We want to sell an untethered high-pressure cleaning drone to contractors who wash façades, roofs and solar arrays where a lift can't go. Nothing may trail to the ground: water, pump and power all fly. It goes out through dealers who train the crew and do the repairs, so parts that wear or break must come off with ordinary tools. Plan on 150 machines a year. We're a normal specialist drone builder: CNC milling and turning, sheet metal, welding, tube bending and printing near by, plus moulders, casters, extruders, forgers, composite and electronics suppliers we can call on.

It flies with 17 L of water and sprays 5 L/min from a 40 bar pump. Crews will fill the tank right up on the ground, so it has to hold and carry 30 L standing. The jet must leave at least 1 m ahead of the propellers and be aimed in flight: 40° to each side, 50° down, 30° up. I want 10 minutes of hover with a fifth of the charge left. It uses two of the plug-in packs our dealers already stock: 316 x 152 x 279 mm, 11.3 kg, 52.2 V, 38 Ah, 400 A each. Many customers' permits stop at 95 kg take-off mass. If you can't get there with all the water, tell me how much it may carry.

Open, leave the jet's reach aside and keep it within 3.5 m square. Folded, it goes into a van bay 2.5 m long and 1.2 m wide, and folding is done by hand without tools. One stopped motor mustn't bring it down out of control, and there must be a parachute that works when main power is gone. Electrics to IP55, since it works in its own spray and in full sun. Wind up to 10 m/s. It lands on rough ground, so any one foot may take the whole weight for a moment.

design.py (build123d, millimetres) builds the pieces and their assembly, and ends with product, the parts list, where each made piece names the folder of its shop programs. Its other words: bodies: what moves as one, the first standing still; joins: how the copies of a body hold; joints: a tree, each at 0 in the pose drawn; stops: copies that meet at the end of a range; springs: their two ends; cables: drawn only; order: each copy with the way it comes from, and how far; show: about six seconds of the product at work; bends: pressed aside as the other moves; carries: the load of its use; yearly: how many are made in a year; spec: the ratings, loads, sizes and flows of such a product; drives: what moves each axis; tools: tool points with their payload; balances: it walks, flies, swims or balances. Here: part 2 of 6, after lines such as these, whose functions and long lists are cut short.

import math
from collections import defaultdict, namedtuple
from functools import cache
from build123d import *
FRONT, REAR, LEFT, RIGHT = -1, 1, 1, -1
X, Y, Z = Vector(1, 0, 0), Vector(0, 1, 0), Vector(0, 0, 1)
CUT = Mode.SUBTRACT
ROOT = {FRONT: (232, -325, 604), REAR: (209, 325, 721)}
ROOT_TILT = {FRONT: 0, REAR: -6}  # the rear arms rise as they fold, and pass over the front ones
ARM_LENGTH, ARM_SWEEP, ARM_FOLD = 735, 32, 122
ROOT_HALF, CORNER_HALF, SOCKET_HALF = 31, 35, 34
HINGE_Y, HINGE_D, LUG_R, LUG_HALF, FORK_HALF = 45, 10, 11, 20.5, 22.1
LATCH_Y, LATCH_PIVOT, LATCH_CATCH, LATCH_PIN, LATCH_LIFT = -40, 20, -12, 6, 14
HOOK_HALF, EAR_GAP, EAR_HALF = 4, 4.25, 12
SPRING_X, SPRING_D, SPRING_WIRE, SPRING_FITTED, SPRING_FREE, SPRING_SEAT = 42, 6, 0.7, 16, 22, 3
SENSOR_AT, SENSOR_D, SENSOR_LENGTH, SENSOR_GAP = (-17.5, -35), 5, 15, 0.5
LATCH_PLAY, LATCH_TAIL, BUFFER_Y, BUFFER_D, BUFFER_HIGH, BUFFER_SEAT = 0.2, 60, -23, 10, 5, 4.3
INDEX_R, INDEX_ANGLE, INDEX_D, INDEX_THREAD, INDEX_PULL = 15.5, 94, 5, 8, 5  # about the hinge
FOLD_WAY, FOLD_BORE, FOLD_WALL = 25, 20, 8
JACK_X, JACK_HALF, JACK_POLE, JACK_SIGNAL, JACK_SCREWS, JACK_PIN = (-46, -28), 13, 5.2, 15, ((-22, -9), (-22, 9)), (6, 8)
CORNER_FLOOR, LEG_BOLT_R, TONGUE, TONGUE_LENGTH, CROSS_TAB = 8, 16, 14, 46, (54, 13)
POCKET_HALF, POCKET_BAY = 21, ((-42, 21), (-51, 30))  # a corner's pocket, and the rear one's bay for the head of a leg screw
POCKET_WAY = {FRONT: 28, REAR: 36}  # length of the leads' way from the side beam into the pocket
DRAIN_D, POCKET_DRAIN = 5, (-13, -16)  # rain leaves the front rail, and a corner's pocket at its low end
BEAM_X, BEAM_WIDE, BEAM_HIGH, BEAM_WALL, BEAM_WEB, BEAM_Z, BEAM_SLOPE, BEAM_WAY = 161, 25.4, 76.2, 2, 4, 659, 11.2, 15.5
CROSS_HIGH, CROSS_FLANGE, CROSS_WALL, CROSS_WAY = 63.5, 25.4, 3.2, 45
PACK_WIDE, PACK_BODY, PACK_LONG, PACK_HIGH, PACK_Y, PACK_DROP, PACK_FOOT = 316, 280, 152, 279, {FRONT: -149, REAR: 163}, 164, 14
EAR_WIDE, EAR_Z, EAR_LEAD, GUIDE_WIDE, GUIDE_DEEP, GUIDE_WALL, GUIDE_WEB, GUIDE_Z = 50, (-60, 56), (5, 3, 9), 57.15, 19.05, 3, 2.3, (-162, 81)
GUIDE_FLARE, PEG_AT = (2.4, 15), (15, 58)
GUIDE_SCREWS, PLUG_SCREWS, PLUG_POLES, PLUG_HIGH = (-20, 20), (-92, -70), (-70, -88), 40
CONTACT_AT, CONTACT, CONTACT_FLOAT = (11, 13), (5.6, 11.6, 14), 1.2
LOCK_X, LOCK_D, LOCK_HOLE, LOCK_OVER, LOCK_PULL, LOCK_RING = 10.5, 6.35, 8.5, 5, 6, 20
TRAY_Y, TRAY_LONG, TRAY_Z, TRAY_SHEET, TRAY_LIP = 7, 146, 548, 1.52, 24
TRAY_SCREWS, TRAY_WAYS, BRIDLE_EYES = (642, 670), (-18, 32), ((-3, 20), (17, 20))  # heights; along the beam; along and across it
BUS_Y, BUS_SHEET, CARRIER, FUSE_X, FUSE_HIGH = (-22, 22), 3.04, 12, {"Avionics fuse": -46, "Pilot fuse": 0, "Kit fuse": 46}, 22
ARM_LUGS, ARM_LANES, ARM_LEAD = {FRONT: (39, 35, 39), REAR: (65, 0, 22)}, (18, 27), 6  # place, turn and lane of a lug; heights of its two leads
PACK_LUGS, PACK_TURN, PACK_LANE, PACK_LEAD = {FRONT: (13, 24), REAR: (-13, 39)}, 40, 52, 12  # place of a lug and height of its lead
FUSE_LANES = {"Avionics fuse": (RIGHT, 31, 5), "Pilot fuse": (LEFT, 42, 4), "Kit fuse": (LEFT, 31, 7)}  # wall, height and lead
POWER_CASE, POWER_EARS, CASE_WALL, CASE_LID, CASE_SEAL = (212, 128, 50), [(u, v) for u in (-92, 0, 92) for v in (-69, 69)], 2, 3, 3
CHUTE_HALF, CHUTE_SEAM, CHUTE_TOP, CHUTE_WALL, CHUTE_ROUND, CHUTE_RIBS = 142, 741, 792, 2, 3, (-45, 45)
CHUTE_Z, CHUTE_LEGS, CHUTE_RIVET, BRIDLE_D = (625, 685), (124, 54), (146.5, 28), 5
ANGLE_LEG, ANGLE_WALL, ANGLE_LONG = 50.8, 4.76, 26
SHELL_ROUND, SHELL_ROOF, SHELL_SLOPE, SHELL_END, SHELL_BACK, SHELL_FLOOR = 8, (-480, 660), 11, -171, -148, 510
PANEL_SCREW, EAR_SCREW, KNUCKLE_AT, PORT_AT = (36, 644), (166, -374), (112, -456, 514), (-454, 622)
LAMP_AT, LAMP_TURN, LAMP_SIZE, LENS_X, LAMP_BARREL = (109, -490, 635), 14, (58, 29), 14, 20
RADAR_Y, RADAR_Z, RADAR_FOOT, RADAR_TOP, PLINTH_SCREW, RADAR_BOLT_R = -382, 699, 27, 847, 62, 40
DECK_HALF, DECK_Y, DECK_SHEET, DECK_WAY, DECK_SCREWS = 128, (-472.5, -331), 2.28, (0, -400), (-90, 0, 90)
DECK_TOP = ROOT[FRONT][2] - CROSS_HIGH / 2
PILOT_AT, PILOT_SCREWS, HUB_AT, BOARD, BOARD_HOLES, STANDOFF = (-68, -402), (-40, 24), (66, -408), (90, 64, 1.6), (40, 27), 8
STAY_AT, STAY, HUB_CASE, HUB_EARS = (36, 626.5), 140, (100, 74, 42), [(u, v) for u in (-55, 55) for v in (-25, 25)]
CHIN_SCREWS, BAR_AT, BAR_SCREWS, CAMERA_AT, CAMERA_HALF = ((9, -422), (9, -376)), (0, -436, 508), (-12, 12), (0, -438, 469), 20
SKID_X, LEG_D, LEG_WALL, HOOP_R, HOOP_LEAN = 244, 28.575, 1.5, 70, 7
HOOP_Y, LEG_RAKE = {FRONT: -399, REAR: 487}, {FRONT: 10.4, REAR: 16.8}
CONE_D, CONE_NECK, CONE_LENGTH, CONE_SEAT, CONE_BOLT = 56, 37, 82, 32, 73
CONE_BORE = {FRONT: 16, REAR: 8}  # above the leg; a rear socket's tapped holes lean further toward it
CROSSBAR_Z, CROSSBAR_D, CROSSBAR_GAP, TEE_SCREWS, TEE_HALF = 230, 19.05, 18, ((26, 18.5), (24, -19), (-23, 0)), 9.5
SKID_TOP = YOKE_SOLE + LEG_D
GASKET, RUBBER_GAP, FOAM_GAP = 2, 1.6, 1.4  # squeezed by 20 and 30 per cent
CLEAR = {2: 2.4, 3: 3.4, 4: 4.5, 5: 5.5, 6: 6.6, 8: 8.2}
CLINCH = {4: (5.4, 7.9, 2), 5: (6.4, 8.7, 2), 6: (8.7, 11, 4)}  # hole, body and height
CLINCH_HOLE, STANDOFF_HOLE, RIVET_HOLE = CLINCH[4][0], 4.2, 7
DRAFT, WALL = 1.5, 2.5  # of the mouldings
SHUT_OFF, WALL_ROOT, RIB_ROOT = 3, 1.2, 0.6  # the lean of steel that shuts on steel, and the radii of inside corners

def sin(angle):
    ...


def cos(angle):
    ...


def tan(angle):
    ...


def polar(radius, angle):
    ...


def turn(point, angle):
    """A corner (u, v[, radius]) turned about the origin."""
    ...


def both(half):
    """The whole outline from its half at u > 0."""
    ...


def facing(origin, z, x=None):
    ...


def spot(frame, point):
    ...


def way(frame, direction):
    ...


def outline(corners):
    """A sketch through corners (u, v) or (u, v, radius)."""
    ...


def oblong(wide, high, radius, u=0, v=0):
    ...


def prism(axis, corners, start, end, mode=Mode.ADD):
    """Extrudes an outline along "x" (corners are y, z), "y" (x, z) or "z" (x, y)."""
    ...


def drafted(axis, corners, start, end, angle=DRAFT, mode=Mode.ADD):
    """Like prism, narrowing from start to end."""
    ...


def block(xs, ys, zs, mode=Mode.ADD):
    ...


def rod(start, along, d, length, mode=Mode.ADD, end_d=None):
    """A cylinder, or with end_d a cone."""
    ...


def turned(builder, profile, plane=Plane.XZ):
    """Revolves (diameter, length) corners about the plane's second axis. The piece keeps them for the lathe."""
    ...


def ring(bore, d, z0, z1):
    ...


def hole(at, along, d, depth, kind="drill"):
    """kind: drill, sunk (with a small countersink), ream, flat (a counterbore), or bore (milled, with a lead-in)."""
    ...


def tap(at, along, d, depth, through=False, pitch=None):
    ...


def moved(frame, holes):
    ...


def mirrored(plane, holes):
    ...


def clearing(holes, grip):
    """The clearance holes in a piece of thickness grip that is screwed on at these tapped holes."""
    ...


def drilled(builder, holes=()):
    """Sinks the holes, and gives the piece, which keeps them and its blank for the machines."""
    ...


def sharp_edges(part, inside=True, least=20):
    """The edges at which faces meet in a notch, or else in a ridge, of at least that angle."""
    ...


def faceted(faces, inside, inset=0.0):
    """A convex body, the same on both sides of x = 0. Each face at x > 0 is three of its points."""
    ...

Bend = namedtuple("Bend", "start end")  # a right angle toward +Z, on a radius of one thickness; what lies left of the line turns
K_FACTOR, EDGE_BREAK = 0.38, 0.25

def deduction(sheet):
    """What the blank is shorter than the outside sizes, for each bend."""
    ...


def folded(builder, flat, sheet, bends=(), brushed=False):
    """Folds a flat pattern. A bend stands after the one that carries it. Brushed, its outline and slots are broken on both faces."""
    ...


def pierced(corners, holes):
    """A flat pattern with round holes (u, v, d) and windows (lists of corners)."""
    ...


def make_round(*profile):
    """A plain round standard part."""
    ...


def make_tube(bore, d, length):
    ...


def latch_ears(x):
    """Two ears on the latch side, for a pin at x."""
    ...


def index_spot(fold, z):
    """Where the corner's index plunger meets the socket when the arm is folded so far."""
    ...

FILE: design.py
@cache
def make_latch_hook():
    """Snaps over the catch pin on its ramp, with play that the rubber buffer takes up; a thumb on the tail lifts it off.
    Its heel rests on the socket, so the ramp meets the pin when the arm comes back. The lock sensor reads the tooth's land."""
    catch, throat, heel = LATCH_CATCH - LATCH_PIVOT, -LATCH_PIN / 2 - 0.3, -ROOT_HALF - LATCH_Y
    tooth, land = catch - LATCH_PIN / 2 - LATCH_PLAY, SENSOR_AT[1] - SENSOR_GAP - LATCH_Y
    with BuildPart() as hook:
        prism("z", [(catch - 20, -7, 1), (catch - 16, -10, 2), (36, -10, 8), (LATCH_TAIL, -14, 2), (LATCH_TAIL, -7, 2), (36, 1, 1), (10, 1, 4), (5, 6.5, 4), (-8, 6.5, 3),
                    (-11, heel, 2), (-17, heel, 1), (catch + 6, 1, 2), (catch + 4, throat, 2.5), (tooth, throat, 2.5), (tooth, land, 0.5), (catch - 7.5, land, 1)], -HOOK_HALF, HOOK_HALF)
        seat = SPRING_FITTED - SPRING_SEAT + LATCH_Y + ROOT_HALF + 1
        return drilled(hook, [hole(Z * HOOK_HALF, -Z, LATCH_PIN + 0.1, 2 * HOOK_HALF + 1), hole((SPRING_X - LATCH_PIVOT, 1, 0), -Y, SPRING_D + 0.3, seat, "flat")])


def make_latch_spring():
    return make_tube(SPRING_D - 2 * SPRING_WIRE, SPRING_D, SPRING_FITTED)


CHEEK_HIGH = CORNER_HALF - FORK_HALF


@cache
def make_index_body():
    """Screwed into the fork's cheek"""
    with BuildPart() as body:
        prism("z", [polar(5 / cos(30), 60 * k) for k in range(6)], 0, 6)
        rod((0, 0, 0), -Z, INDEX_THREAD, CHEEK_HIGH - 0.4)
        rod(Z * 6, -Z, INDEX_D + 0.06, CHEEK_HIGH + 6, CUT)
    return body.part


def make_index_pin():
    """The second catch of the open arm, and the only one of the folded arm. Pulled and turned, it stays back"""
    tip = LUG_HALF - CORNER_HALF - INDEX_PULL + 0.8
    return make_round((0, tip), (INDEX_D - 1, tip), (INDEX_D, tip + 0.5), (INDEX_D, 6), (12, 6), (12, 12), (18, 15), (18, 19, 2), (0, 19))


def make_fold_bush():
    """Keeps the leads off the metal where they bend"""
    d = FOLD_WAY - 0.1
    return make_round((FOLD_BORE + 4, 0), (d, 0), (d, FOLD_WALL), (FOLD_BORE + 4, FOLD_WALL), (FOLD_BORE, FOLD_WALL - 2, 3), (FOLD_BORE, 2, 3))


JACK_TAPS = [tap((u, v, CORNER_FLOOR - CORNER_HALF), -Z, 3, CORNER_FLOOR, through=True) for u, v in JACK_SCREWS]
JACK_POLES = [(a * JACK_POLE, b * JACK_POLE) for a in (1, -1) for b in (1, -1)]


@cache
def make_arm_jack():
    """Ends the airframe's harness in a corner's pocket: two poles for each speed controller, and eight signal pins"""
    floor, (d, deep) = CORNER_FLOOR - CORNER_HALF, JACK_PIN
    with BuildPart() as jack:
        block(JACK_X, (-JACK_HALF, JACK_HALF), (floor, JACK_SIGNAL + 7))
        block((JACK_X[1], JACK_SCREWS[0][0] + 4), (-JACK_HALF, JACK_HALF), (floor, floor + 3))
        return drilled(jack, clearing(JACK_TAPS, 3) + [hole((JACK_X[1], y, z), -X, d, deep + 0.5) for y, z in (*JACK_POLES, (0, JACK_SIGNAL))])


def make_arm_plug(d):
    """Thin enough to pass the fold's bushes, one after the other"""
    pin, deep = JACK_PIN
    return make_round((0, -deep), (pin - 1, -deep), (pin + 0.02, 0.5 - deep), (pin + 0.02, 0), (d, 0), (d, 9), (d - 2, 11), (0, 11))


# ---------------------------------------------------------------- corners and legs

def hand_of(side, end):
    return -side * end


def corner_frame(side, end):
    """At the fold, square to the aircraft, with Y toward the side beam."""
    x, y, z = ROOT[end]
    return Pos(side * x, y, z) * Rot(ROOT_TILT[end], 0, 0) * Rot(0, 0, 90 + 90 * end)


def arm_frame(side, end):
    return corner_frame(side, end) * Rot(0, 0, -ARM_SWEEP if hand_of(side, end) > 0 else 180 + ARM_SWEEP)


def hoop_frame(side):
    return Pos(side * SKID_X, 0, SKID_TOP - LEG_D / 2) * Rot(0, -side * HOOP_LEAN, 0)


def leg_frame(side, end, z=None):
    """On the leg, with Z up it: at the height z, or where it meets its corner."""
    foot = hoop_frame(side) * Pos(0, HOOP_Y[end], 0) * Rot(end * LEG_RAKE[end], 0, 0)
    level = corner_frame(side, end) * Pos(0, 0, -CORNER_HALF) if z is None else Pos(0, 0, z)
    return foot * Pos(0, 0, (level.position - foot.position).dot(way(level, Z)) / way(foot, Z).dot(way(level, Z)))


Corner = namedtuple("Corner", "leg beam inner face back leg_taps beam_taps cross_taps top_taps")


@cache
def corner_plan(end):
    """Where things meet a corner of hand 1, in its corner frame."""
    leg = spot(corner_frame(-end, end).inverse(), leg_frame(-end, end).position)
    beam = BEAM_X - ROOT[end][0]
    inner, face, back = min(round(leg.X) - 30, beam - TONGUE - 14 * (end > 0)), round(leg.Y) + 36, round(leg.Y) - 30
    slope = BEAM_SLOPE * -end + ROOT_TILT[end]
    middle = spot(corner_frame(-end, end).inverse(), spot(beam_frame(-end), (0, end * 240, 0)))
    rise = lambda y: round(middle.Z + (y - middle.Y) * tan(slope))
    thick = beam - inner if end == FRONT else TONGUE
    beam_taps = [tap((beam, y, level * 11 + max(min(rise(y), 15), -15)), -X, 8, thick, through=True) for y in (face + 14, face + TONGUE_LENGTH - 9) for level in (1, -1)]
    cross_taps = [tap((x, back, level * 19), Y, 8, CROSS_TAB[1], through=True) for x in (inner - 14, inner - 44) for level in (1, -1)]
    leg_taps = [tap(leg + Vector(*polar(LEG_BOLT_R, 270 + 120 * k), 0), -Z, 6, 14) for k in range(3)]
    top_taps = [tap((beam - TONGUE / 2, face + 2, CORNER_HALF), -Z, 4, 9), tap((beam - TONGUE / 2, back + 1, CORNER_HALF), -Z, 4, 9)] if end == REAR else []
    return Corner(leg, beam, inner, face, back, leg_taps, beam_taps, cross_taps, top_taps)


def corner_holes(side, end, holes):
    """Holes of a corner's plan, in the aircraft."""
    return moved(corner_frame(side, end), holes if hand_of(side, end) > 0 else mirrored(Plane.YZ, holes))


@cache
def make_corner(end, hand):
    """Joins side beam, cross member, leg and arm. Its fork takes the arm socket, and the fork's heel stops the folded arm."""
    c, swept = corner_plan(end), lambda *corner: turn(corner, ARM_SWEEP)
    outer, tongue, tab_end, tab = c.beam + BEAM_WIDE + 3, c.beam - TONGUE, c.inner - CROSS_TAB[0], c.back + CROSS_TAB[1]
    on_side = lambda side, y: ((y - side * ROOT_HALF * cos(ARM_SWEEP)) / -sin(ARM_SWEEP), side * ROOT_HALF)
    with BuildPart() as corner:
        shoulder = [on_side(1, c.face)] if end == FRONT else [((outer - ROOT_HALF * sin(ARM_SWEEP)) / cos(ARM_SWEEP), ROOT_HALF, 7), swept(outer, c.face)]
        flank = [swept(c.inner, c.face + TONGUE_LENGTH, 3)] if end == FRONT else [swept(tongue, c.face + TONGUE_LENGTH, 3), swept(tongue, c.face + 2, 7), swept(c.inner, c.face - 14, 10)]
        prism("z", [(0, -ROOT_HALF), (0, ROOT_HALF), *shoulder, swept(c.beam + 14, c.face), swept(c.beam + 14, c.face - 7, 6.9), swept(c.beam, c.face - 7, 6.9),
                    swept(c.beam, c.face + TONGUE_LENGTH), *flank, swept(c.inner, tab, 7), swept(tab_end, tab, 3), swept(tab_end, c.back),
                    (*on_side(-1, c.back), 7)], -CORNER_HALF, CORNER_HALF)
        heel = lambda t: turn((t, ROOT_HALF - HINGE_Y), ARM_FOLD)
        fork = [(0, ROOT_HALF - HINGE_Y - 1), (0, -LUG_R), (LUG_R, -LUG_R, 6.5), (LUG_R, 8), heel(14), heel(22), (-9, 22, 4), (-30, ROOT_HALF - HINGE_Y, 7),
                (-36, ROOT_HALF - HINGE_Y), (-36, ROOT_HALF - HINGE_Y - 1)]
        for side in (1, -1):
            prism("z", [(u, v + HINGE_Y, *radius) for u, v, *radius in fork], side * FORK_HALF, side * CORNER_HALF)
        catch = latch_ears(LATCH_CATCH)
        centre = Vector(swept(c.leg.X, c.leg.Y))
        rim = [(*tuple(centre + Vector(polar(23 / cos(22.5), angle)))[:2], 16) for angle in (90, 135, 180, 225, 270)]
        if end == REAR:  # the wall behind the fork carries the arm's lift
            rim = [*((u, v, 7) for u, v in POCKET_BAY), *rim[1:]]
        prism("z", [(-FOLD_WALL, -POCKET_HALF, 7), (-FOLD_WALL, POCKET_HALF, 7), *rim], CORNER_FLOOR - CORNER_HALF, CORNER_HALF, CUT)
        ways = [hole((c.beam + BEAM_WAY, c.face, 0), -Y, 20, POCKET_WAY[end], "sunk"), hole((c.inner, c.leg.Y + 2, 8), X, 16, 13, "sunk")]
        floor = [h._replace(at=h.at + Z * CORNER_FLOOR) for h in clearing(c.leg_taps, 0)]
        holes = moved(Rot(0, 0, ARM_SWEEP), c.beam_taps + c.cross_taps + c.top_taps + ways + [h._replace(depth=CORNER_FLOOR + 1) for h in floor])
        holes += [catch, hole((0, HINGE_Y, CORNER_HALF), -Z, HINGE_D, 2 * CORNER_HALF + 1.5, "ream"), hole((0, 0, 0), -X, FOLD_WAY, FOLD_WALL + 1),
                  *(h._replace(at=h.at - Z * CORNER_FLOOR, along=Z) for h in JACK_TAPS),
                  hole((SENSOR_AT[0], -ROOT_HALF, 0), Y, SENSOR_D + 0.1, 13), tap(index_spot(0, -CORNER_HALF), Z, INDEX_THREAD, CHEEK_HIGH, through=True, pitch=1)]
        holes.append(hole((*POCKET_DRAIN, -CORNER_HALF), Z, DRAIN_D, CORNER_FLOOR + 1))
        if hand < 0:
            mirror(about=Plane.XZ, mode=Mode.REPLACE)
        return drilled(corner, holes if hand > 0 else mirrored(Plane.XZ, holes))


def cone_face(side, end):
    """The corner's underside, seen from the leg socket."""
    return leg_frame(side, end).inverse() * corner_frame(side, end) * Pos(0, 0, -CORNER_HALF)


@cache
def make_leg_socket(side, end):
    """Its slanted top is screwed under the corner, and a bolt goes through it and the leg."""
    bore, top = LEG_D + 0.2, 11
    with BuildPart() as socket:
        turned(socket, [(bore + 1.2, -CONE_LENGTH), (CONE_NECK - 2, -CONE_LENGTH), (CONE_NECK, 1 - CONE_LENGTH), (CONE_NECK, 18 - CONE_LENGTH), (CONE_D, -20), (CONE_D, top),
                        (CONE_BORE[end], top), (CONE_BORE[end], -CONE_SEAT), (bore, -CONE_SEAT), (bore, 0.6 - CONE_LENGTH)])
        split(bisect_by=Plane(cone_face(side, end)), keep=Keep.BOTTOM)
        bolt = hole((CONE_NECK / 2, 0, -CONE_BOLT), -X, CLEAR[5], CONE_NECK + 1)
        return drilled(socket, moved(leg_frame(side, end).inverse(), corner_holes(side, end, corner_plan(end).leg_taps)) + [bolt])


def hoop_corners():
    """Top of the front leg, the skid's two corners, top of the rear leg."""
    tops = [spot(hoop_frame(LEFT).inverse() * leg_frame(LEFT, end), Z * -CONE_SEAT) for end in (FRONT, REAR)]
    return [tops[0], Y * HOOP_Y[FRONT], Y * HOOP_Y[REAR], tops[1]]


@cache
def make_skid_hoop():
    corners = hoop_corners()
    with BuildPart() as hoop:
        with BuildLine() as path:
            FilletPolyline(*corners, radius=HOOP_R)
        with BuildSketch(Plane(corners[0], z_dir=corners[1] - corners[0])):
            Circle(LEG_D / 2)
            Circle(LEG_D / 2 - LEG_WALL, mode=CUT)
        sweep(path=path.wire())
        bolts = [spot(hoop_frame(LEFT).inverse() * leg_frame(LEFT, end), (LEG_D / 2, 0, -CONE_BOLT)) for end in (FRONT, REAR)]
        return drilled(hoop, [hole(at, -X, CLEAR[5], LEG_D + 1) for at in bolts])


def tee_frame(side, end):
    """On the leg, with X along the crossbar, inward."""
    leg = leg_frame(side, end, CROSSBAR_Z)
    up = way(leg, Z)
    return facing(leg.position, up - X * up.X, -X * side)


TEE_LEAN = math.degrees(math.asin(sin(HOOP_LEAN) * cos(sum(LEG_RAKE.values()) / 2)))


@cache
def make_tee(side):
    """Half of the clamp between leg and crossbar; the screws cut their thread in the half at -Y."""
    leg, seam, bore = Vector(sin(TEE_LEAN), 0, cos(TEE_LEAN)), side * 0.5, 4.5 if side > 0 else 3.25
    with BuildPart() as tee:
        rod(leg * -34, leg, LEG_D + 6, 68)
        rod((0, 0, 0), X, CROSSBAR_D + 6, 62)
        drafted("y", [turn(corner, -TEE_LEAN) for corner in ((-40, -30), (58, -30), (58, 30), (-40, 30))], seam, side * 20, 2, Mode.INTERSECT)
        prism("y", [(-29, -7, 5), (0, -28), (28, -26, 5), (50, -8), (50, 8), (29, 26, 5), (4, 28), (-29, 7, 5)], seam, seam + side * 3)
        for x, z in TEE_SCREWS:
            rod((x, seam, z), Y * side, 9.4, TEE_HALF - 0.5, end_d=9)
            rod((x, seam, z), Y * side, bore, TEE_HALF, CUT, end_d=bore + 0.35)
        rod(leg * -40, leg, LEG_D + 0.04, 80, CUT)
        add(Solid.make_cylinder(CROSSBAR_D / 2, 70, Plane.YZ).split(Plane(X * (CROSSBAR_GAP - 0.6), z_dir=(1, -side * tan(2), 0)), Keep.TOP), mode=CUT)
    return tee.part


def crossbar_half(end):
    return leg_frame(LEFT, end, CROSSBAR_Z).position.X - CROSSBAR_GAP


@cache
def make_crossbar(end):
    half = math.floor(crossbar_half(end))
    with BuildPart() as bar:
        turned(bar, ring(CROSSBAR_D - 3, CROSSBAR_D, -half, half))
    return bar.part


@cache
def make_leg_antenna():
    """Radio antenna in a fin that clips on the leg."""
    with BuildPart() as antenna:
        turned(antenna, ring(LEG_D, LEG_D + 4, -5, 30))
        block((-20, -5), (-20, 20), (-5, 30), CUT)
        prism("y", [(LEG_D / 2 + 0.5, 30), (58, 30, 4), (58, -34, 4), (32, -34, 3), (LEG_D / 2 + 0.5, -5)], -7, 7)
    return antenna.part


# ---------------------------------------------------------------- centre frame

def beam_frame(side):
    return Pos(side * (BEAM_X + BEAM_WIDE / 2), 0, BEAM_Z) * Rot(BEAM_SLOPE, 0, 0)


def beam_middle(y):
    return BEAM_Z + y * tan(BEAM_SLOPE)


def beam_ends():
    """Length along the beam and mitre of its front and rear cut, 1 short of the corners."""
    ends = []
    for end in (FRONT, REAR):
        face = beam_frame(LEFT).inverse() * corner_frame(LEFT, end) * Pos(0, corner_plan(end).face + 1, 0)
        normal = way(face, Y)
        ends.append((face.position.Y + face.position.Z * normal.Z / normal.Y, BEAM_SLOPE - ROOT_TILT[end]))
    return ends


def guide_frame(side, end):
    """On the beam's inner face beside a pack, with X toward the pack."""
    return Pos(side * BEAM_X, PACK_Y[end], round(beam_middle(PACK_Y[end]))) * Rot(0, 0, 90 + 90 * side)


GUIDE_TAPS = [tap((0, 0, z), -X, 4, BEAM_WEB, through=True) for z in GUIDE_SCREWS]
PLUG_TAPS = [tap((GUIDE_WEB, 0, z), X, 4, 9) for z in PLUG_SCREWS]
PEG_HOLE = hole((GUIDE_WEB, *PEG_AT), -X, CLEAR[5], GUIDE_WEB + 1)
LOCK_Z = EAR_Z[1] + LOCK_D / 2 + 0.6


def tray_taps(side):
    return [tap((side * BEAM_X, TRAY_Y + end * CHUTE_LEGS[1], z), X * side, 4, BEAM_WEB, through=True) for end in (FRONT, REAR) for z in TRAY_SCREWS]


def tray_ways(side):
    return [hole((side * BEAM_X, y, round(beam_middle(y))), X * side, 25, BEAM_WEB + 1) for y in TRAY_WAYS]


def bridle_eyes(side):
    """The parachute's bridle is threaded through both, round the beam's web."""
    return [hole((side * BEAM_X, y, round(beam_middle(y)) + z), X * side, BRIDLE_D + 3, BEAM_WEB + 1, "sunk") for y, z in BRIDLE_EYES]


def beam_section(side):
    """Outline and hollow, across (z, x). The inner wall is thicker, to be tapped"""
    shift = side * (BEAM_WEB - BEAM_WALL) / 2
    return oblong(BEAM_HIGH, BEAM_WIDE, 2), oblong(BEAM_HIGH - 2 * BEAM_WALL, BEAM_WIDE - BEAM_WALL - BEAM_WEB, 1, 0, shift)


@cache
def make_side_beam(side):
    (start, start_mitre), (stop, stop_mitre) = beam_ends()
    with BuildPart() as beam:
        for corners, mode in zip(beam_section(side), (Mode.ADD, CUT)):
            prism("y", [(x, z, radius) for z, x, radius in corners], start - 20, stop + 20, mode)
        split(bisect_by=Plane((0, start, 0), z_dir=(0, cos(start_mitre), -sin(start_mitre))), keep=Keep.TOP)
        split(bisect_by=Plane((0, stop, 0), z_dir=(0, cos(stop_mitre), -sin(stop_mitre))), keep=Keep.BOTTOM)
        fillet(sharp_edges(beam.part, inside=False), EDGE_BREAK)
        holes = tray_taps(side) + tray_ways(side) + bridle_eyes(side)
        for end in (FRONT, REAR):
            taps = corner_holes(side, end, corner_plan(end).beam_taps)
            holes += [hole(h.at - h.along * BEAM_WIDE, h.along, 14.5, BEAM_WALL + 1, "sunk") for h in taps] + clearing(taps, BEAM_WEB) + moved(guide_frame(side, end), GUIDE_TAPS)
        return drilled(beam, moved(beam_frame(side).inverse(), holes))


def cross_frame(end):
    """On the middle of the cross member's back, with its flanges toward -Y."""
    x, y, z = ROOT[end]
    return Pos(0, y, z) * Rot(ROOT_TILT[end], 0, 0) * Rot(0, 0, 90 + 90 * end) * Pos(0, corner_plan(end).back, 0)


def cross_half(end):
    return ROOT[end][0] + corner_plan(end).inner


DECK_NUTS = [hole((x, -15, -CROSS_HIGH / 2), Z, CLINCH_HOLE, CROSS_WALL + 1) for x in DECK_SCREWS]
RADIO_TAPS = [tap((0, -CROSS_WALL, z), Y, 3, CROSS_WALL, through=True) for z in (-22, 22)]
TAIL_NUTS = [hole((x, -15, -CROSS_HIGH / 2), Z, CLINCH_HOLE, CROSS_WALL + 1) for x in (-30, 30)]
STAY_HOLES = [hole((side * STAY_AT[0], 0, STAY_AT[1] - ROOT[FRONT][2]), -Y, CLEAR[5], CROSS_WALL + 1) for side in (LEFT, RIGHT)]
CROSS_WAYS = [hole((side * CROSS_WAY, 0, 0), -Y, 22, CROSS_WALL + 1) for side in (LEFT, RIGHT)]


def cross_section():
    half, inside, r = CROSS_HIGH / 2, CROSS_HIGH / 2 - CROSS_WALL, 0.5
    return [(0, -half, r), (0, half, r), (-CROSS_FLANGE, half, r), (-CROSS_FLANGE, inside, r), (-CROSS_WALL, inside), (-CROSS_WALL, -inside), (-CROSS_FLANGE, -inside, r),
            (-CROSS_FLANGE, -half, r)]


@cache
def make_cross_member(end):
    with BuildPart() as member:
        prism("x", cross_section(), -cross_half(end), cross_half(end))
        chamfer(sharp_edges(member.part, inside=False), EDGE_BREAK)
        holes = RADIO_TAPS + CROSS_WAYS + (DECK_NUTS + STAY_HOLES if end == FRONT else TAIL_NUTS)
        for side in (LEFT, RIGHT):
            holes += clearing(moved(cross_frame(end).inverse(), corner_holes(side, end, corner_plan(end).cross_taps)), CROSS_WALL)
        return drilled(member, holes)


def guide_section():
    half, inside = GUIDE_WIDE / 2, GUIDE_WIDE / 2 - GUIDE_WALL
    return [(0, -half), (GUIDE_DEEP, -half), (GUIDE_DEEP, -inside), (GUIDE_WEB, -inside), (GUIDE_WEB, inside), (GUIDE_DEEP, inside), (GUIDE_DEEP, half), (0, half)]


@cache
def make_pack_guide():
    """A channel in which a pack's ear slides down onto its socket, with 0.7 to spare on each side of the pack.
    Its mouth is mitred and flared. A screw head in the right guides refuses a pack that is turned round"""
    half, inside, top, (flare, rise) = GUIDE_WIDE / 2, GUIDE_WIDE / 2 - GUIDE_WALL, GUIDE_Z[1], GUIDE_FLARE
    with BuildPart() as guide:
        prism("z", guide_section(), *GUIDE_Z)
        prism("y", [(0, top), (GUIDE_DEEP, top - GUIDE_DEEP), (GUIDE_DEEP, top)], -half, half, CUT)
        prism("x", both([(inside, top - rise), (inside + flare, top)]), GUIDE_WEB, GUIDE_DEEP, CUT)
        ways = [(z, PACK_LEAD + 1, "drill") for z in PLUG_POLES] + [(LOCK_Z, LOCK_HOLE, "ream")]
        flanges = [hole((LOCK_X, side * half, z), -Y * side, d, GUIDE_WALL + 1, kind) for side in (1, -1) for z, d, kind in ways]
        return drilled(guide, clearing(GUIDE_TAPS, GUIDE_WEB) + clearing(PLUG_TAPS, GUIDE_WEB) + flanges + [PEG_HOLE])


def make_plunger_body():
    """Its knurl is clinched in a reamed hole of a guide's flange"""
    return make_round((LOCK_D + 0.1, -1.5), (LOCK_HOLE + 0.09, -1.5), (LOCK_HOLE + 0.09, 0), (10.3, 0), (10.3, 8), (LOCK_D + 0.1, 8))


@cache
def make_plunger_pin():
    """The falling ear pushes its bevel aside, and it springs out over the ear. Its ring stands above the beam; pulled and turned, it stays back"""
    tip, r = -GUIDE_WALL - LOCK_OVER, LOCK_D / 2
    with BuildPart() as pin:
        turned(pin, [(0, tip), (LOCK_D - 1, tip), (LOCK_D, tip + 0.5), (LOCK_D, 8), (9, 8), (9, 14), (0, 14)])
        prism("y", [(-1, tip), (r, tip + r + 1), (r, tip)], -r, r, CUT)
        with Locations(facing(Z * (11 + LOCK_RING / 2), Y)):
            Torus(LOCK_RING / 2, 1)
    return pin.part


@cache
def make_pack_socket():
    """Takes the blades in a pack's left ear. Its contacts float in flared slots, further than the ear can stray in its guide"""
    (x, y), (thick, wide, long), top = CONTACT_AT, CONTACT, EAR_Z[0]
    with BuildPart() as socket:
        block((GUIDE_WEB, GUIDE_DEEP), (-EAR_WIDE / 2, EAR_WIDE / 2), (top - PLUG_HIGH, top))
        for side in (1, -1):
            prism("z", oblong(thick + 2 * CONTACT_FLOAT, wide + 2 * CONTACT_FLOAT, 0, x, side * y), top, top - long - 0.5, CUT)
            drafted("z", oblong(thick + 2 * CONTACT_FLOAT + 3, wide + 2 * CONTACT_FLOAT + 3, 0, x, side * y), top, top - 3, 30, CUT)
        return drilled(socket, PLUG_TAPS)


@cache
def make_pack_rest():
    """Carries a pack's right ear"""
    with BuildPart() as rest:
        prism("x", oblong(EAR_WIDE, PLUG_HIGH, 3, 0, EAR_Z[0] - PLUG_HIGH / 2), GUIDE_WEB, GUIDE_DEEP)
        for side in (1, -1):
            prism("x", oblong(13, PLUG_HIGH - 10, 3, side * 14, EAR_Z[0] - PLUG_HIGH / 2), GUIDE_WEB, GUIDE_DEEP, CUT)
        for h in PLUG_TAPS:
            rod(h.at, X, 3.4, GUIDE_DEEP, CUT)
    return rest.part


@cache
def make_pack():
    """14 cells in series, 52.2 V and 38 Ah, in the standard case of 316 x 152 x 279."""
    half, top, bottom = PACK_BODY / 2, PACK_HIGH - PACK_DROP, PACK_FOOT - PACK_DROP
    ear, (low, high), (along, across, rise) = PACK_WIDE / 2, EAR_Z, EAR_LEAD
    with BuildPart() as pack:
        prism("z", oblong(PACK_BODY, PACK_LONG, 10), bottom, top)
        chamfer(pack.edges().group_by(Axis.Z)[-1], 6)
        for side in (LEFT, RIGHT):
            prism("z", oblong(30, PACK_LONG - 40, 6, side * (half - 20)), -PACK_DROP, bottom)
            prism("x", both([(EAR_WIDE / 2 - along, low), (EAR_WIDE / 2, low + rise), (EAR_WIDE / 2, high)]), side * half, side * ear)
            prism("y", [(side * (ear - across), low), (side * ear, low + rise), (side * ear, low)], -EAR_WIDE / 2, EAR_WIDE / 2, CUT)
            block((side * (ear - 4), side * ear), (-6, 6), EAR_Z, CUT)
            for x in range(-110, 111, 20):  # cooling ribs
                block((x - 6, x + 6), (side * (PACK_LONG / 2 - 2), side * PACK_LONG / 2), (bottom + 12, top - 70), CUT)
            block((-65, 65), (side * 14, side * 48), (top - 32, top), CUT)
            for y in (-52, 52):
                block((side * (half - 3), side * half), (y - 11, y + 11), (top - 70, top - 16), CUT)
        block((-55, 55), (-14, 14), (top - 32, top - 12), CUT)  # under the handle
        block((-ear, 6 - ear), (PEG_AT[0] - 5.5, PEG_AT[0] + 5.5), EAR_Z, CUT)  # the key's groove
        for side in (1, -1):
            prism("z", oblong(*CONTACT[:2], 0, BEAM_X - CONTACT_AT[0], side * CONTACT_AT[1]), low, low - CONTACT[2])
    return pack.part


TRAY = Pos(0, TRAY_Y, TRAY_Z)
TRAY_FLOOR = TRAY * Pos(0, 0, TRAY_SHEET)
BUS = TRAY_FLOOR * Pos(0, 0, CASE_WALL)
CARRIER_TAPS = [tap((x, 0, 0), Z, 4, CARRIER, through=True) for x in (-78, 78)]
BUS_TERMINALS = {**{side * x: 5 for x, _, _ in ARM_LUGS.values() for side in (LEFT, RIGHT)}, **{x: 6 for x, _ in PACK_LUGS.values()}}  # place and thread
BUS_SCREWS, FUSE_SCREWS = ((-52, 6), (52, 6)), (-18, 18)
BUS_WELLS = {d: [hole((x, y, CARRIER), -Z, wide, deep, "flat") for y in BUS_Y for x in BUS_TERMINALS if BUS_TERMINALS[x] == d] for d, wide, deep in ((5, 9.5, 5), (6, 12, 7))}
BUS_TAPS = [tap((x, y - math.copysign(inward, y), CARRIER), -Z, 3, 7.8) for y in BUS_Y for x, inward in BUS_SCREWS]
FUSE_TAPS = [tap((middle + x, 0, CARRIER), -Z, 3, 7) for middle in FUSE_X.values() for x in FUSE_SCREWS]
LUGS = {5: (13, 2, 10, 26), 6: (16, 3, 14, 30)}  # ring, thickness, barrel, length
CHUTE_WAY, TRAY_DRAIN = (-30, 55), 135
CHUTE_RIVETS = [(a * CHUTE_RIVET[0], b * CHUTE_RIVET[1]) for a in (1, -1) for b in (1, -1)]
CHUTE_FEET = [(a * CHUTE_LEGS[0], b * CHUTE_LEGS[1]) for a in (1, -1) for b in (1, -1)]

@cache
def make_centre_tray():
    """Ties the beams together, and carries the power case"""
    less, sheet = deduction(TRAY_SHEET), TRAY_SHEET
    lip_end, y = BEAM_X - 24, TRAY_LONG / 2 - 2 * sheet
    up = lambda z: BEAM_X - less + z - TRAY_Z
    tops, lip = [up(beam_middle(TRAY_Y + v) + 30) for v in (-y, y)], TRAY_LONG / 2 - less + TRAY_LIP
    corners = both([(lip_end, -lip, 3), (lip_end, -y + 2, 1.2), (tops[0], -y + 2, 4), (tops[1], y - 2, 4), (lip_end, y - 2, 1.2), (lip_end, lip, 3)])
    holes = [(h.at.X, 0, CLEAR[4]) for h in CARRIER_TAPS] + [(side * TRAY_DRAIN, 0, 16) for side in (LEFT, RIGHT)]
    for side in (LEFT, RIGHT):
        holes += [(side * up(h.at.Z), h.at.Y - TRAY_Y, d) for d, lot in ((5, tray_taps), (25, tray_ways), (10, bridle_eyes)) for h in lot(side)]
    u, v = BEAM_X - less / 2, TRAY_LONG / 2 - less / 2
    bends = [Bend((-lip_end, v), (lip_end, v)), Bend((lip_end, -v), (-lip_end, -v)), Bend((u, y - 2), (u, 2 - y)), Bend((-u, 2 - y), (-u, y - 2))]
    with BuildPart() as tray:
        return folded(tray, pierced(corners, holes), sheet, bends)


def wall_frame(size, out):
    """On the outside of a case's wall, with Y up."""
    return facing(out * size[out == Y] / 2, out, Z.cross(out))


def sealed_case(size, ears, lanes, floor):
    """A tub whose lid seats on bosses outside the gasket."""
    long, wide, high = size
    with BuildPart() as case:
        prism("z", oblong(long, wide, 3), 0, high)
        for u, v in ears:
            prism("z", oblong(10, 10, 3, u - math.copysign(1.5, u) * (abs(u) > long / 2), v - math.copysign(1.5, v) * (abs(v) > wide / 2)), high - 10, high - 2)
            rod((u, v, high - 2), Z, 6.6, 2 + FOAM_GAP)
            rod((u, v, high + FOAM_GAP), -Z, 2.3, 9, CUT)
        prism("z", oblong(long - 2 * CASE_WALL, wide - 2 * CASE_WALL, 1), CASE_WALL, high, CUT)
        for out, leads in lanes:
            for u, z, d in leads:
                rod(spot(wall_frame(size, out), (u, z, 0)), -out, d + 1, CASE_WALL, CUT)
        for u, v, d in floor:
            rod((u, v, 0), Z, d, CASE_WALL, CUT)
    return case.part


def case_lid(size, ears):
    long, wide = (max(size[k] + 2, 2 * max(ear[k] for ear in ears) + 8) for k in (0, 1))
    with BuildPart() as lid:
        return folded(lid, pierced(oblong(long, wide, 4), [(u, v, 3.2) for u, v in ears]), CASE_LID)


def case_gasket(size):
    """Self-adhesive closed-cell foam"""
    with BuildPart() as gasket:
        return folded(gasket, pierced(oblong(size[0] + 2, size[1] + 2, 4), [oblong(size[0] - 8, size[1] - 8, 2)]), GASKET)


def case_seal(leads):
    """Glued over a wall's holes; it grips each lead, which is threaded before its plug is fitted"""
    half, low, top = max(u + d / 2 for u, _, d in leads) + 3, min(z - d / 2 for _, z, d in leads) - 4, max(z + d / 2 for _, z, d in leads) + 3
    with BuildPart() as seal:
        return folded(seal, pierced(both([(half, low, 3), (half, top, 3)]), [(u, z, d - 0.4) for u, z, d in leads]), CASE_SEAL)


def power_lanes(side):
    lanes = [(pole * y, z, ARM_LEAD) for _, _, y in ARM_LUGS.values() for z in ARM_LANES for pole in (1, -1)]
    lanes += [(0, z, d) for wall, z, d in FUSE_LANES.values() if wall == side]
    return lanes + [(pole * PACK_LANE, z, PACK_LEAD) for _, z in PACK_LUGS.values() for pole in (1, -1) if side == LEFT]


def make_power_case():
    """Keeps spray, fingers and tools off the bus bars"""
    return sealed_case(POWER_CASE, POWER_EARS, [(X * side, power_lanes(side)) for side in (LEFT, RIGHT)], [(h.at.X, 0, CLEAR[4]) for h in CARRIER_TAPS])


def make_power_lid():
    return case_lid(POWER_CASE, POWER_EARS)


def make_power_gasket():
    return case_gasket(POWER_CASE)


def make_power_seal(side):
    return case_seal(power_lanes(side))


@cache
def make_bus_carrier():
    """Insulates the bus bars: what is live ends in blind holes"""
    with BuildPart() as carrier:
        prism("z", oblong(172, 72, 5), 0, CARRIER)
        return drilled(carrier, CARRIER_TAPS + BUS_WELLS[5] + BUS_WELLS[6] + BUS_TAPS + FUSE_TAPS)


@cache
def make_bus_bar():
    """The packs feed its middle, so no section carries more than two arms. Clinch nuts under it let each screw clamp its lug metal to metal"""
    holes = [(x, 0, CLINCH[d][0]) for x, d in BUS_TERMINALS.items()] + [(x, inward, CLEAR[3]) for x, inward in BUS_SCREWS]
    with BuildPart() as bar:
        return folded(bar, pierced(oblong(150, 22, 4), holes), BUS_SHEET)


@cache
def make_cable_lug(d):
    across, thick, barrel, length = LUGS[d]
    with BuildPart() as lug:
        turned(lug, ring(d + 0.3, across, 0, thick))
        block((4, 14), (1 - barrel / 2, barrel / 2 - 1), (0, thick))
        rod((12, 0, barrel / 2), X, barrel, length - 12)
    return lug.part


@cache
def make_fuse():
    with BuildPart() as fuse:
        block((-13, 13), (-8, 8), (0, FUSE_HIGH))
        prism("z", oblong(44, 12, 3), 0, 4)
        return drilled(fuse, [hole((x, 0, 4), -Z, CLEAR[3], 5) for x in FUSE_SCREWS])


def chute_outline(inset=0):
    half, end, r = CHUTE_HALF - inset, TRAY_LONG / 2 - inset, 8 - inset
    return both([(half - 14 + 0.6 * inset, -end, r), (half, 14 - 0.6 * inset - end, r), (half, end - 9 + 0.6 * inset, r), (half - 9 + 0.6 * inset, end, r)])


def chute_tub(inset):
    """Deep in the middle; the arms' leads pass under its ends"""
    low, high = (z + inset for z in CHUTE_Z)
    with BuildPart(mode=Mode.PRIVATE) as body:
        drafted("z", chute_outline(inset), CHUTE_SEAM, low - 1)
        prism("y", both([(50 - 0.45 * inset, low, 8 - inset), (105 - 0.45 * inset, high, 4 + inset), (150, high), (150, CHUTE_SEAM)]), -TRAY_LONG, TRAY_LONG, Mode.INTERSECT)
        fillet([edge for edge in sharp_edges(body.part, inside=False) if edge.center().Z < CHUTE_SEAM - 1], CHUTE_ROUND - inset)
    return body.part


def bridle_notches():
    """The bridle leaves under the lid's rim"""
    deep, far = BRIDLE_D + 1, CHUTE_HALF + 10
    with BuildPart(mode=Mode.PRIVATE) as notches:
        for side in (LEFT, RIGHT):
            prism("x", both([(BRIDLE_D + 0.5, CHUTE_SEAM - deep, 2), (BRIDLE_D + 1, CHUTE_SEAM)]), side * (CHUTE_HALF - 8), side * far)
        prism("y", both([(far - deep * tan(SHUT_OFF), CHUTE_SEAM - deep), (far, CHUTE_SEAM)]), -TRAY_LONG, TRAY_LONG, Mode.INTERSECT)
    return notches.part


def chute_flanges(builder, thick, high):
    """A flange on the seam at each end, and two ribs that brace it."""
    for side in (LEFT, RIGHT):
        prism("z", oblong(16, TRAY_LONG - 32, 3, side * (CHUTE_HALF + 1)), CHUTE_SEAM, CHUTE_SEAM + thick)
    fillet(sharp_edges(builder.part).filter_by(Plane.XY), WALL_ROOT)
    for side in (LEFT, RIGHT):
        for y in CHUTE_RIBS:
            drafted("z", oblong(7, 2.2, 0, side * (CHUTE_HALF + 1), y), CHUTE_SEAM, CHUTE_SEAM + high, 0.6)
    fillet([edge for edge in sharp_edges(builder.part) if abs(edge.center().Y) < CHUTE_RIBS[1] + 2], RIB_ROOT)


@cache
def make_chute_case():
    with BuildPart() as case:
        add(chute_tub(0))
        chute_flanges(case, -CHUTE_WALL, -45)
        add([chute_tub(CHUTE_WALL), bridle_notches()], mode=CUT)
        for u, v in CHUTE_RIVETS:
            rod((u, v, CHUTE_SEAM), -Z, 3.2, CHUTE_WALL, CUT)
        for u, v in CHUTE_FEET:
            rod((u, v, CHUTE_Z[1]), Z, CLEAR[5], CHUTE_WALL, CUT)
        rod((*CHUTE_WAY, CHUTE_Z[0]), Z, 8, CHUTE_WALL, CUT)
    return case.part


def bracket_frame(side, end):
    """At the angle's corner, with X inward and Y down."""
    return facing((side * (BEAM_X - TRAY_SHEET), TRAY_Y + end * CHUTE_LEGS[1], CHUTE_Z[1]), -Y * side, -X * side)


BRACKET_NUT = hole((BEAM_X - TRAY_SHEET - CHUTE_LEGS[0], ANGLE_WALL, 0), -Y, CLINCH[5][0], ANGLE_WALL + 1)


@cache
def make_chute_bracket():
    """Four carry the parachute straight off the side beams"""
    with BuildPart() as bracket:
        prism("z", [(0, 0), (ANGLE_LEG, 0), (ANGLE_LEG, ANGLE_WALL), (ANGLE_WALL, ANGLE_WALL), (ANGLE_WALL, ANGLE_LEG), (0, ANGLE_LEG)], -ANGLE_LONG / 2, ANGLE_LONG / 2)
        return drilled(bracket, [BRACKET_NUT] + [hole((0, CHUTE_Z[1] - z, 0), X, CLEAR[4], ANGLE_WALL + 1) for z in TRAY_SCREWS])


@cache
def make_snap_rivet():
    """Its split barb lets go at 60 N, so the four free the lid at 0.06 bar."""
    grip = WALL + CHUTE_WALL
    with BuildPart() as rivet:
        turned(rivet, [(0, -grip - 3.5), (2.4, -grip - 3.5), (3.9, -grip - 0.5), (3.9, -grip - 0.2), (3.1, -grip), (3.1, 0), (6.4, 0), (6.4, 0.8), (4, 1.5), (0, 1.5)])
        block((-0.5, 0.5), (-2, 2), (-grip - 3.5, -1), CUT)
    return rivet.part


def chute_lid_body(inset):
    top, end, half, shift = CHUTE_TOP - inset, TRAY_LONG / 2, CHUTE_HALF, 0.4 * inset
    with BuildPart(mode=Mode.PRIVATE) as body:
        drafted("z", chute_outline(inset), CHUTE_SEAM, CHUTE_TOP + 1)
        prism("x", [(-end - 1, top - 29), (end - 14, top), (end + 1, top - 3), (end + 1, top + 9), (-end - 1, top + 9)], -half, half, CUT)
        prism("y", both([(36 + shift, top - 25, 2 + inset), (62 + shift, top + 1)]), -end, end, CUT)
        for side in (LEFT, RIGHT):
            prism("y", [(side * (half + 1 - shift), top - 24), (side * (half + 1), top - 24), (side * (half + 1), top + 1), (side * (half - 22 - shift), top + 1)][not inset:], -end, end, CUT)
        fillet([edge for edge in sharp_edges(body.part, inside=False, least=5) if edge.center().Z > CHUTE_SEAM + 1], CHUTE_ROUND - inset)
    return body.part


@cache
def make_chute_lid():
    with BuildPart() as lid:
        add(chute_lid_body(0))
        chute_flanges(lid, WALL, 24)
        add(chute_lid_body(CHUTE_WALL), mode=CUT)
        for u, v in CHUTE_RIVETS:
            rod((u, v, CHUTE_SEAM), Z, 4, WALL, CUT)
    return lid.part


@cache
def make_parachute():
    """Canopy packed in a sealed bag; its gas generator throws the lid off its snap rivets"""
    with BuildPart() as chute:
        add([chute_tub(CHUTE_WALL + 0.2), chute_lid_body(CHUTE_WALL + 0.2)])
        for u, v in CHUTE_FEET:
            rod((u, v, CHUTE_Z[1]), Z, 11, 6, CUT)
    return chute.part


def rtk_frame(side):
    """On a rear corner, between its two top screws."""
    first, second = corner_holes(side, REAR, corner_plan(REAR).top_taps)
    return Pos((first.at + second.at) / 2) * Rot(ROOT_TILT[REAR], 0, 0)


def rtk_screws():
    return moved(rtk_frame(LEFT).inverse(), corner_holes(LEFT, REAR, corner_plan(REAR).top_taps))


RTK_SEAT = Rot(-ROOT_TILT[REAR], 0, 0) * Pos(0, 0, 14)


@cache
def make_antenna_foot():
    with BuildPart() as foot:
        prism("z", [(-26, -30, 8), (-7, -43, 4), (7, -43, 4), (26, -30, 8), (26, 30, 8), (7, 43, 4), (-7, 43, 4), (-26, 30, 8)], 0, 4)
        rod(spot(RTK_SEAT, Z * -13), way(RTK_SEAT, Z), 50, 13, end_d=46)
        block((-40, 40), (-50, 50), (-10, 0), CUT)
        rod(spot(RTK_SEAT, Z * -20), way(RTK_SEAT, Z), 12.3, 21, CUT)
        rod(spot(RTK_SEAT, Z * -20), way(RTK_SEAT, Z), 30, 15, CUT)
        for h in rtk_screws():
            rod(h.at, Z, CLEAR[4], 4, CUT)
    return foot.part


def make_rtk_antenna():
    return make_round((0, -13), (12, -13), (12, 0), (46, 0), (45, 26), (39, 28), (36, 60, 3), (0, 60))


@cache
def make_antenna_nut():
    with BuildPart() as nut:
        prism("z", [polar(8 / cos(30), 60 * k) for k in range(6)], -9, -5)
        rod(Z * -9, Z, 12, 4, CUT)
    return nut.part


@cache
def make_tail_radar():
    """Flat radar and rear cameras, hung under the rear cross member"""
    top = -CROSS_HIGH / 2
    with BuildPart() as radar:
        prism("y", oblong(130, 74, 12, 0, top - 43), -40, -4)
        block((-42, 42), (-24, -6), (top - 6, top))
        for side in (1, -1):
            rod((side * 50, -40, top - 22), -Y, 14, 2)
        for h in TAIL_NUTS:
            rod(h.at - Z * 6, -Z, 8, 80, CUT)
            rod(h.at, -Z, CLEAR[4], 6, CUT)
    return radar.part


@cache
def make_radio():
    with BuildPart() as radio:
        prism("y", oblong(60, 34, 3), -CROSS_WALL - 18, -CROSS_WALL)
        prism("y", oblong(12, 52, 3), -CROSS_WALL - 3, -CROSS_WALL)
        return drilled(radio, clearing(RADIO_TAPS, 3))


# ---------------------------------------------------------------- nose

def roof(y):
    return SHELL_ROOF[1] + (y - SHELL_ROOF[0]) * tan(SHELL_SLOPE)


LAMP = {side: Pos(side * LAMP_AT[0], *LAMP_AT[1:]) * Rot(0, 0, side * LAMP_TURN) for side in (LEFT, RIGHT)}
on_lamp_face = lambda u, z: tuple(spot(LAMP[LEFT], (u, 0, z - LAMP_AT[2])))
SHELL_FACES = [((0, -480, roof(-480)), (100, -480, roof(-480)), (0, -200, roof(-200))),  # roof
               (on_lamp_face(-30, 650), on_lamp_face(30, 650), on_lamp_face(30, 620)),  # lamp face
               (on_lamp_face(-30, 617), on_lamp_face(30, 617), (110, -467, 545)),  # cheek
               ((110, -467, 545), (138, -460, 545), (110, -451, 511)),  # chin
               ((0, 0, SHELL_FLOOR), (1, 0, SHELL_FLOOR), (0, 1, SHELL_FLOOR)),  # underside
               ((145, -486, 650), (173, -345, 640), (135, -446, 511)),  # flank
               ((143, -480, 660), (142, -284, 698), (177, -301, 646)),  # shoulder
               ((152, -190, 717), (187, -168, 680), (179, -290, 650)),  # wing
               ((185, -300, 0), (189, SHELL_BACK, 0), (185, -300, 1)),
               ((0, SHELL_BACK, 0), (1, SHELL_BACK, 0), (0, SHELL_BACK, 1))]
EAR_FLOOR, PANEL_FLOOR = DECK_TOP - STANDOFF, DECK_Y[0] + DECK_SHEET - STANDOFF  # where the shell bears on the deck's standoffs
EAR_FACES = [((138, -448, 0), (163, -444, 0), (138, -448, 1)), ((163, -444, 0), (178, -392, 0), (163, -444, 1)), ((178, -392, 0), (180, -320, 0), (178, -392, 1)),
             ((0, -450, 598), (1, -450, 598), (0, -392, 609)), ((0, -392, 609), (1, -392, 609), (0, -335, 612)),
             ((0, 0, EAR_FLOOR - WALL), (1, 0, EAR_FLOOR - WALL), (0, 1, EAR_FLOOR - WALL)), SHELL_FACES[-1]]  # the bumpers on the flanks are hollow, and open to the rear
SHELL_FRONT = [(670, -493), (648, -491), (557, -474), (520, -444), (500, -400)]  # height and depth of the sunken middle panel


def knuckle(x0, x1, r, z):
    """A bead under the chin, which runs back with draft."""
    x, y, _ = KNUCKLE_AT
    with BuildPart(mode=Mode.PRIVATE) as bead:
        prism("x", [(-r, -r, r - 0.3), (400, -r), (400, r + 30), (-r, r, r - 0.3)], -200, 200)
        add(Pos(x, y, z) * Rot(0, 0, LAMP_TURN) * bead.part, mode=Mode.REPLACE)
        prism("z", [(x0, y - 20), (x1, y - 20), (x1 + 4, SHELL_BACK - 3), (x0 - 4, SHELL_BACK - 3)], z - 20, z + 60, Mode.INTERSECT)
    return bead.part


def shell_panel(inset):
    """What the sunken middle panel takes from the nose."""
    plan = both([(47 + 0.2 * inset, 1.1 * inset), (78 + 0.9 * inset, 0.8 * inset - 12), (88 + inset, -110)])
    return [extrude(Pos(0, y, z) * outline(plan), math.hypot(y1 - y, z1 - z), (0, y1 - y, z1 - z), mode=Mode.PRIVATE) for (z, y), (z1, y1) in zip(SHELL_FRONT, SHELL_FRONT[1:])]


def shell_dents(inset):
    """The valley in the roof, and the wells for the panel's two screws."""
    valley = Pos(0, -300, roof(-300)) * Rot(SHELL_SLOPE - 3, 0, 0)
    add(valley * Solid.extrude((Plane.XZ.location * outline(both([(66 + 0.2 * inset, -inset), (110 + 0.2 * inset, 20 - inset)]))).face(), Y * 180).moved(Pos(0, -10 * inset, 0)), mode=CUT)
    for side in (LEFT, RIGHT):
        rod((side * PANEL_SCREW[0], PANEL_FLOOR - WALL + inset, PANEL_SCREW[1]), -Y, 6 + 2 * inset, 20, CUT, end_d=7.4 + 2 * inset)


def ahead_of(y, edges):
    return [edge for edge in edges if edge.center().Y < y]


@cache
def shell_body():
    """The outside. It widens all the way to the rear."""
    x, _, z = KNUCKLE_AT
    bead = knuckle(x - 18, x + 17, 6.5, z) + [knuckle(x + u, x + u + 2.6, 9.5, z + 2) for u in (-20, 16)]
    bead = bead.fillet(RIB_ROOT, sharp_edges(bead))
    with BuildPart(mode=Mode.PRIVATE) as body:
        add(faceted(SHELL_FACES, (0, -400, 600), SHELL_ROUND).offset_3d([], SHELL_ROUND))
        add(faceted(EAR_FACES, (0, -400, 580), 4).offset_3d([], 4))
        fillet(sharp_edges(body.part), WALL_ROOT)
        add([bead, bead.mirror(Plane.YZ)])
        add(shell_panel(0), mode=CUT)
        shell_dents(0)
    return body.part


@cache
def shell_room():
    """It is drawn small and grown, which rounds the ridges about the panel."""
    (x, _, z), small = KNUCKLE_AT, WALL + WALL_ROOT
    bead = knuckle(x - 18 + WALL, x + 17 - WALL, 6.5 - WALL, z)
    bead = bead.fillet(WALL_ROOT, ahead_of(SHELL_END, sharp_edges(bead, inside=False)))
    with BuildPart(mode=Mode.PRIVATE) as room:
        add(faceted(SHELL_FACES, (0, -400, 600), SHELL_ROUND).offset_3d([], SHELL_ROUND - small))
        add(shell_panel(small), mode=CUT)
        add(room.solid().offset_3d([], WALL_ROOT), mode=Mode.REPLACE)
        add([faceted(EAR_FACES, (0, -400, 580), 4).offset_3d([], 4 - WALL), bead, bead.mirror(Plane.YZ)])
        shell_dents(WALL)
        fillet(ahead_of(PANEL_FLOOR, sharp_edges(room.part, inside=False)), RIB_ROOT)
    return room.part


@cache
def shell_trim():
    """All that lies behind the shell's rim. Where the rim runs back, it leans enough for the mould to shut on it."""
    clear = lambda y: beam_middle(y) + BEAM_HIGH / 2 / cos(BEAM_SLOPE) + 3
    pack, low, high, wide, lean = PACK_Y[FRONT] - PACK_LONG / 2 - 3, 440, 790, 240, SHUT_OFF + 1
    flare = 30 * tan(lean)
    with BuildPart(mode=Mode.PRIVATE) as trim:
        prism("x", [(-440, low), (-440, 521, 3), (-364, 530, 12), (-356, 552, 20), (-354, clear(-270) - 6, 8), (-270, clear(-270), 30), (SHELL_END, clear(SHELL_END), 4),
                    (SHELL_END - 24, 730), (SHELL_END - 24, high), (0, high), (0, low)], -wide, wide)
        prism("z", both([(PACK_BODY / 2 + 3, pack, 6), (PACK_BODY / 2 + 3 + (SHELL_BACK - pack) * tan(SHUT_OFF), SHELL_BACK)]), 600, high)
        with BuildPart() as latches:  # room for the front latches
            for side in (LEFT, RIGHT):
                prism("z", [(side * wide, -376), (side * 190, -376), (side * 174, -366), (side * 164, -346), (side * wide, -346)], low, high)
            prism("x", [(-376, 555), (-346, 555 - flare), (-346, 616 + flare), (-376, 616)], -wide, wide, Mode.INTERSECT)
        drafted("y", both([(98, low), (88, 522, 7), (68, 533, 20)]), -430, -480, lean)
    return trim.part


SHELL_LEAN = Rot(-1, 0, 0)  # as it lies in its mould, so that its level faces have draft
ROOF = Pos(0, RADAR_Y, roof(RADAR_Y)) * Rot(SHELL_SLOPE, 0, 0)
PLINTH_HOLES = moved(ROOF, [hole((a * PLINTH_SCREW, b * PLINTH_SCREW, 0), -Z, CLEAR[4], WALL + 1) for a in (1, -1) for b in (1, -1)])
EAR_HOLES = [hole((side * EAR_SCREW[0], EAR_SCREW[1], EAR_FLOOR - WALL), Z, CLEAR[3], WALL + 1) for side in (LEFT, RIGHT)]
FLANK = Plane(Face(Wire.make_polygon(SHELL_FACES[5])))
PORT = hole(FLANK.intersect(Axis((0, *PORT_AT), X)), FLANK.z_dir * -math.copysign(1, FLANK.z_dir.X), 10, WALL + 1)  # for the service lead
PORT_HOLES = [PORT, *mirrored(Plane.YZ, [PORT])]
PANEL_HOLES = [hole((side * PANEL_SCREW[0], PANEL_FLOOR - WALL, PANEL_SCREW[1]), Y, CLEAR[3], WALL + 1) for side in (LEFT, RIGHT)]


@cache
def make_nose_shell():
    """Slides on from the front, over the deck and the front corners. It is moulded without slides, and its holes are drilled."""
    with BuildPart() as shell:
        add(shell_body())
        add(shell_room(), mode=CUT)
        add(shell_trim(), mode=CUT)
        lamps = [h for side in (LEFT, RIGHT) for h in moved(LAMP[side], [hole((u, 0, 0), Y, LAMP_BARREL, WALL + 1) for u in (-LENS_X, LENS_X)])]
        add(SHELL_LEAN * shell.part, mode=Mode.REPLACE)
        return drilled(shell, moved(SHELL_LEAN, lamps + PORT_HOLES + PLINTH_HOLES + EAR_HOLES + PANEL_HOLES + moved(ROOF, [hole((0, 0, 0), -Z, 20, WALL + 1)])))


@cache
def make_lamp():
    wide, high = LAMP_SIZE
    with BuildPart() as lamp:
        prism("y", oblong(wide, high, high / 2 - 1), -2, 0)
        for side in (1, -1):
            rod((side * LENS_X, 0, 0), Y, LAMP_BARREL - 0.3, 14)
            rod((side * LENS_X, -2, 0), Y, 22, 2, CUT, end_d=15.2)
    return lamp.part


def make_port_plug():
    return make_round((6, -WALL - 2), (9.4, -WALL - 2), (11, -WALL - 0.5), (11, -WALL), (10, -WALL), (10, 0), (17, 0), (16, 3), (0, 3), (0, 0), (6, 0))


def make_lens():
    return make_round((0, 0), (15, 0), (15, 1.4), (11, 1.4), (10, 0.8), (7, 0.8), (4, 1.8), (0, 2))


RADAR_TAPS = [tap((*polar(RADAR_BOLT_R, 90 + 120 * k), 0), Z, 4, 8) for k in range(3)]


def plinth_body(inset):
    """Its corners are scooped out for the screws."""
    sections = [(Pos(0, RADAR_Y, z) * outline(oblong(side - 2 * inset, side - 2 * inset, r - inset))).wire() for z, side, r in ((655, 152, 14), (RADAR_Z, 122, 26))]
    with BuildPart(mode=Mode.PRIVATE) as body:
        add(Solid.make_loft(sections, ruled=True))
        split(bisect_by=Plane.XY.offset(RADAR_Z - inset), keep=Keep.BOTTOM)
        for h in PLINTH_HOLES:
            rod((1.1 * h.at.X, RADAR_Y + 1.1 * (h.at.Y - RADAR_Y), 650), Z, 28 + 2 * inset, 60, CUT, end_d=42 + 2 * inset)
        if inset:
            fillet([edge for edge in sharp_edges(body.part, inside=False) if edge.center().Z > 656], WALL_ROOT)
    return body.part


@cache
def make_radar_plinth():
    """Levels the radar on the sloping roof. Its screws bear on a thin flange"""
    with BuildPart() as plinth:
        prism("z", oblong(148, 146, 12, 0, RADAR_Y), 650, RADAR_Z + 10)
        split(bisect_by=Plane(ROOF).offset(WALL), keep=Keep.BOTTOM)
        add(plinth_body(0))
        split(bisect_by=Plane(ROOF), keep=Keep.TOP)
        fillet(sharp_edges(plinth.part), WALL_ROOT)
        add(plinth_body(WALL), mode=CUT)
        for h in PLINTH_HOLES:
            rod(h.at - h.along * WALL / 2 - Z * 3, Z, 5, 6, CUT)
        for (x, y, _), d in [(h.at, CLEAR[4]) for h in RADAR_TAPS] + [(Vector(), 24)]:
            rod((x, RADAR_Y + y, RADAR_Z), -Z, d, WALL, CUT)
    return plinth.part


@cache
def make_radar_foot():
    with BuildPart() as foot:
        turned(foot, [(0, 0), (116, 0), (113, RADAR_FOOT), (0, RADAR_FOOT)])
        return drilled(foot, RADAR_TAPS)


def make_radome():
    return make_round((0, RADAR_FOOT), (112, RADAR_FOOT), (105, RADAR_TOP - RADAR_Z, 5), (0, RADAR_TOP - RADAR_Z))


DECK = Pos(0, 0, DECK_TOP - DECK_SHEET)
BOARD_SPOTS = [(a * BOARD_HOLES[0], b * BOARD_HOLES[1]) for a in (1, -1) for b in (1, -1)]
PILOT_TAPS = [tap((PILOT_AT[0] + u, PILOT_AT[1], DECK_TOP), Z, 4, 7) for u in PILOT_SCREWS]


@cache
def make_nose_deck():
    """Carries the avionics, the shell and the camera. Two stays tie the top of its front wall to the cross member"""
    less, (front, rear), (x, y) = deduction(DECK_SHEET), DECK_Y, EAR_SCREW
    up = lambda z: front + less - (z - DECK_TOP + DECK_SHEET)
    holes = [(h.at.X, spot(cross_frame(FRONT), h.at).Y, CLEAR[4]) for h in DECK_NUTS] + [(h.at.X, h.at.Y, CLEAR[4]) for h in PILOT_TAPS]
    holes += [(HUB_AT[0] + u, HUB_AT[1] + v, STANDOFF_HOLE) for u, v in BOARD_SPOTS] + [(side * u, v, CLEAR[4]) for side in (LEFT, RIGHT) for u, v in CHIN_SCREWS] + [(*DECK_WAY, 16)]
    holes += [(h.at.X, h.at.Y, STANDOFF_HOLE) for h in EAR_HOLES] + [(h.at.X, up(h.at.Z), STANDOFF_HOLE) for h in PANEL_HOLES]
    holes += [(side * STAY_AT[0], up(STAY_AT[1]), CLEAR[5]) for side in (LEFT, RIGHT)]
    wall, line = PANEL_SCREW[0] + 8, front + less / 2
    corners = both([(wall, up(PANEL_SCREW[1] + 7), 5), (wall, front + 14, 4), (DECK_HALF, front + 26, 8), (DECK_HALF, y - 24, 8), (x + 7, y - 8, 5), (x + 7, y + 10, 5),
                    (DECK_HALF - 12, y + 16, 4), (DECK_HALF - 12, rear, 4)])
    with BuildPart() as deck:
        return folded(deck, pierced(corners, holes), DECK_SHEET, [Bend((wall, line), (-wall, line))])
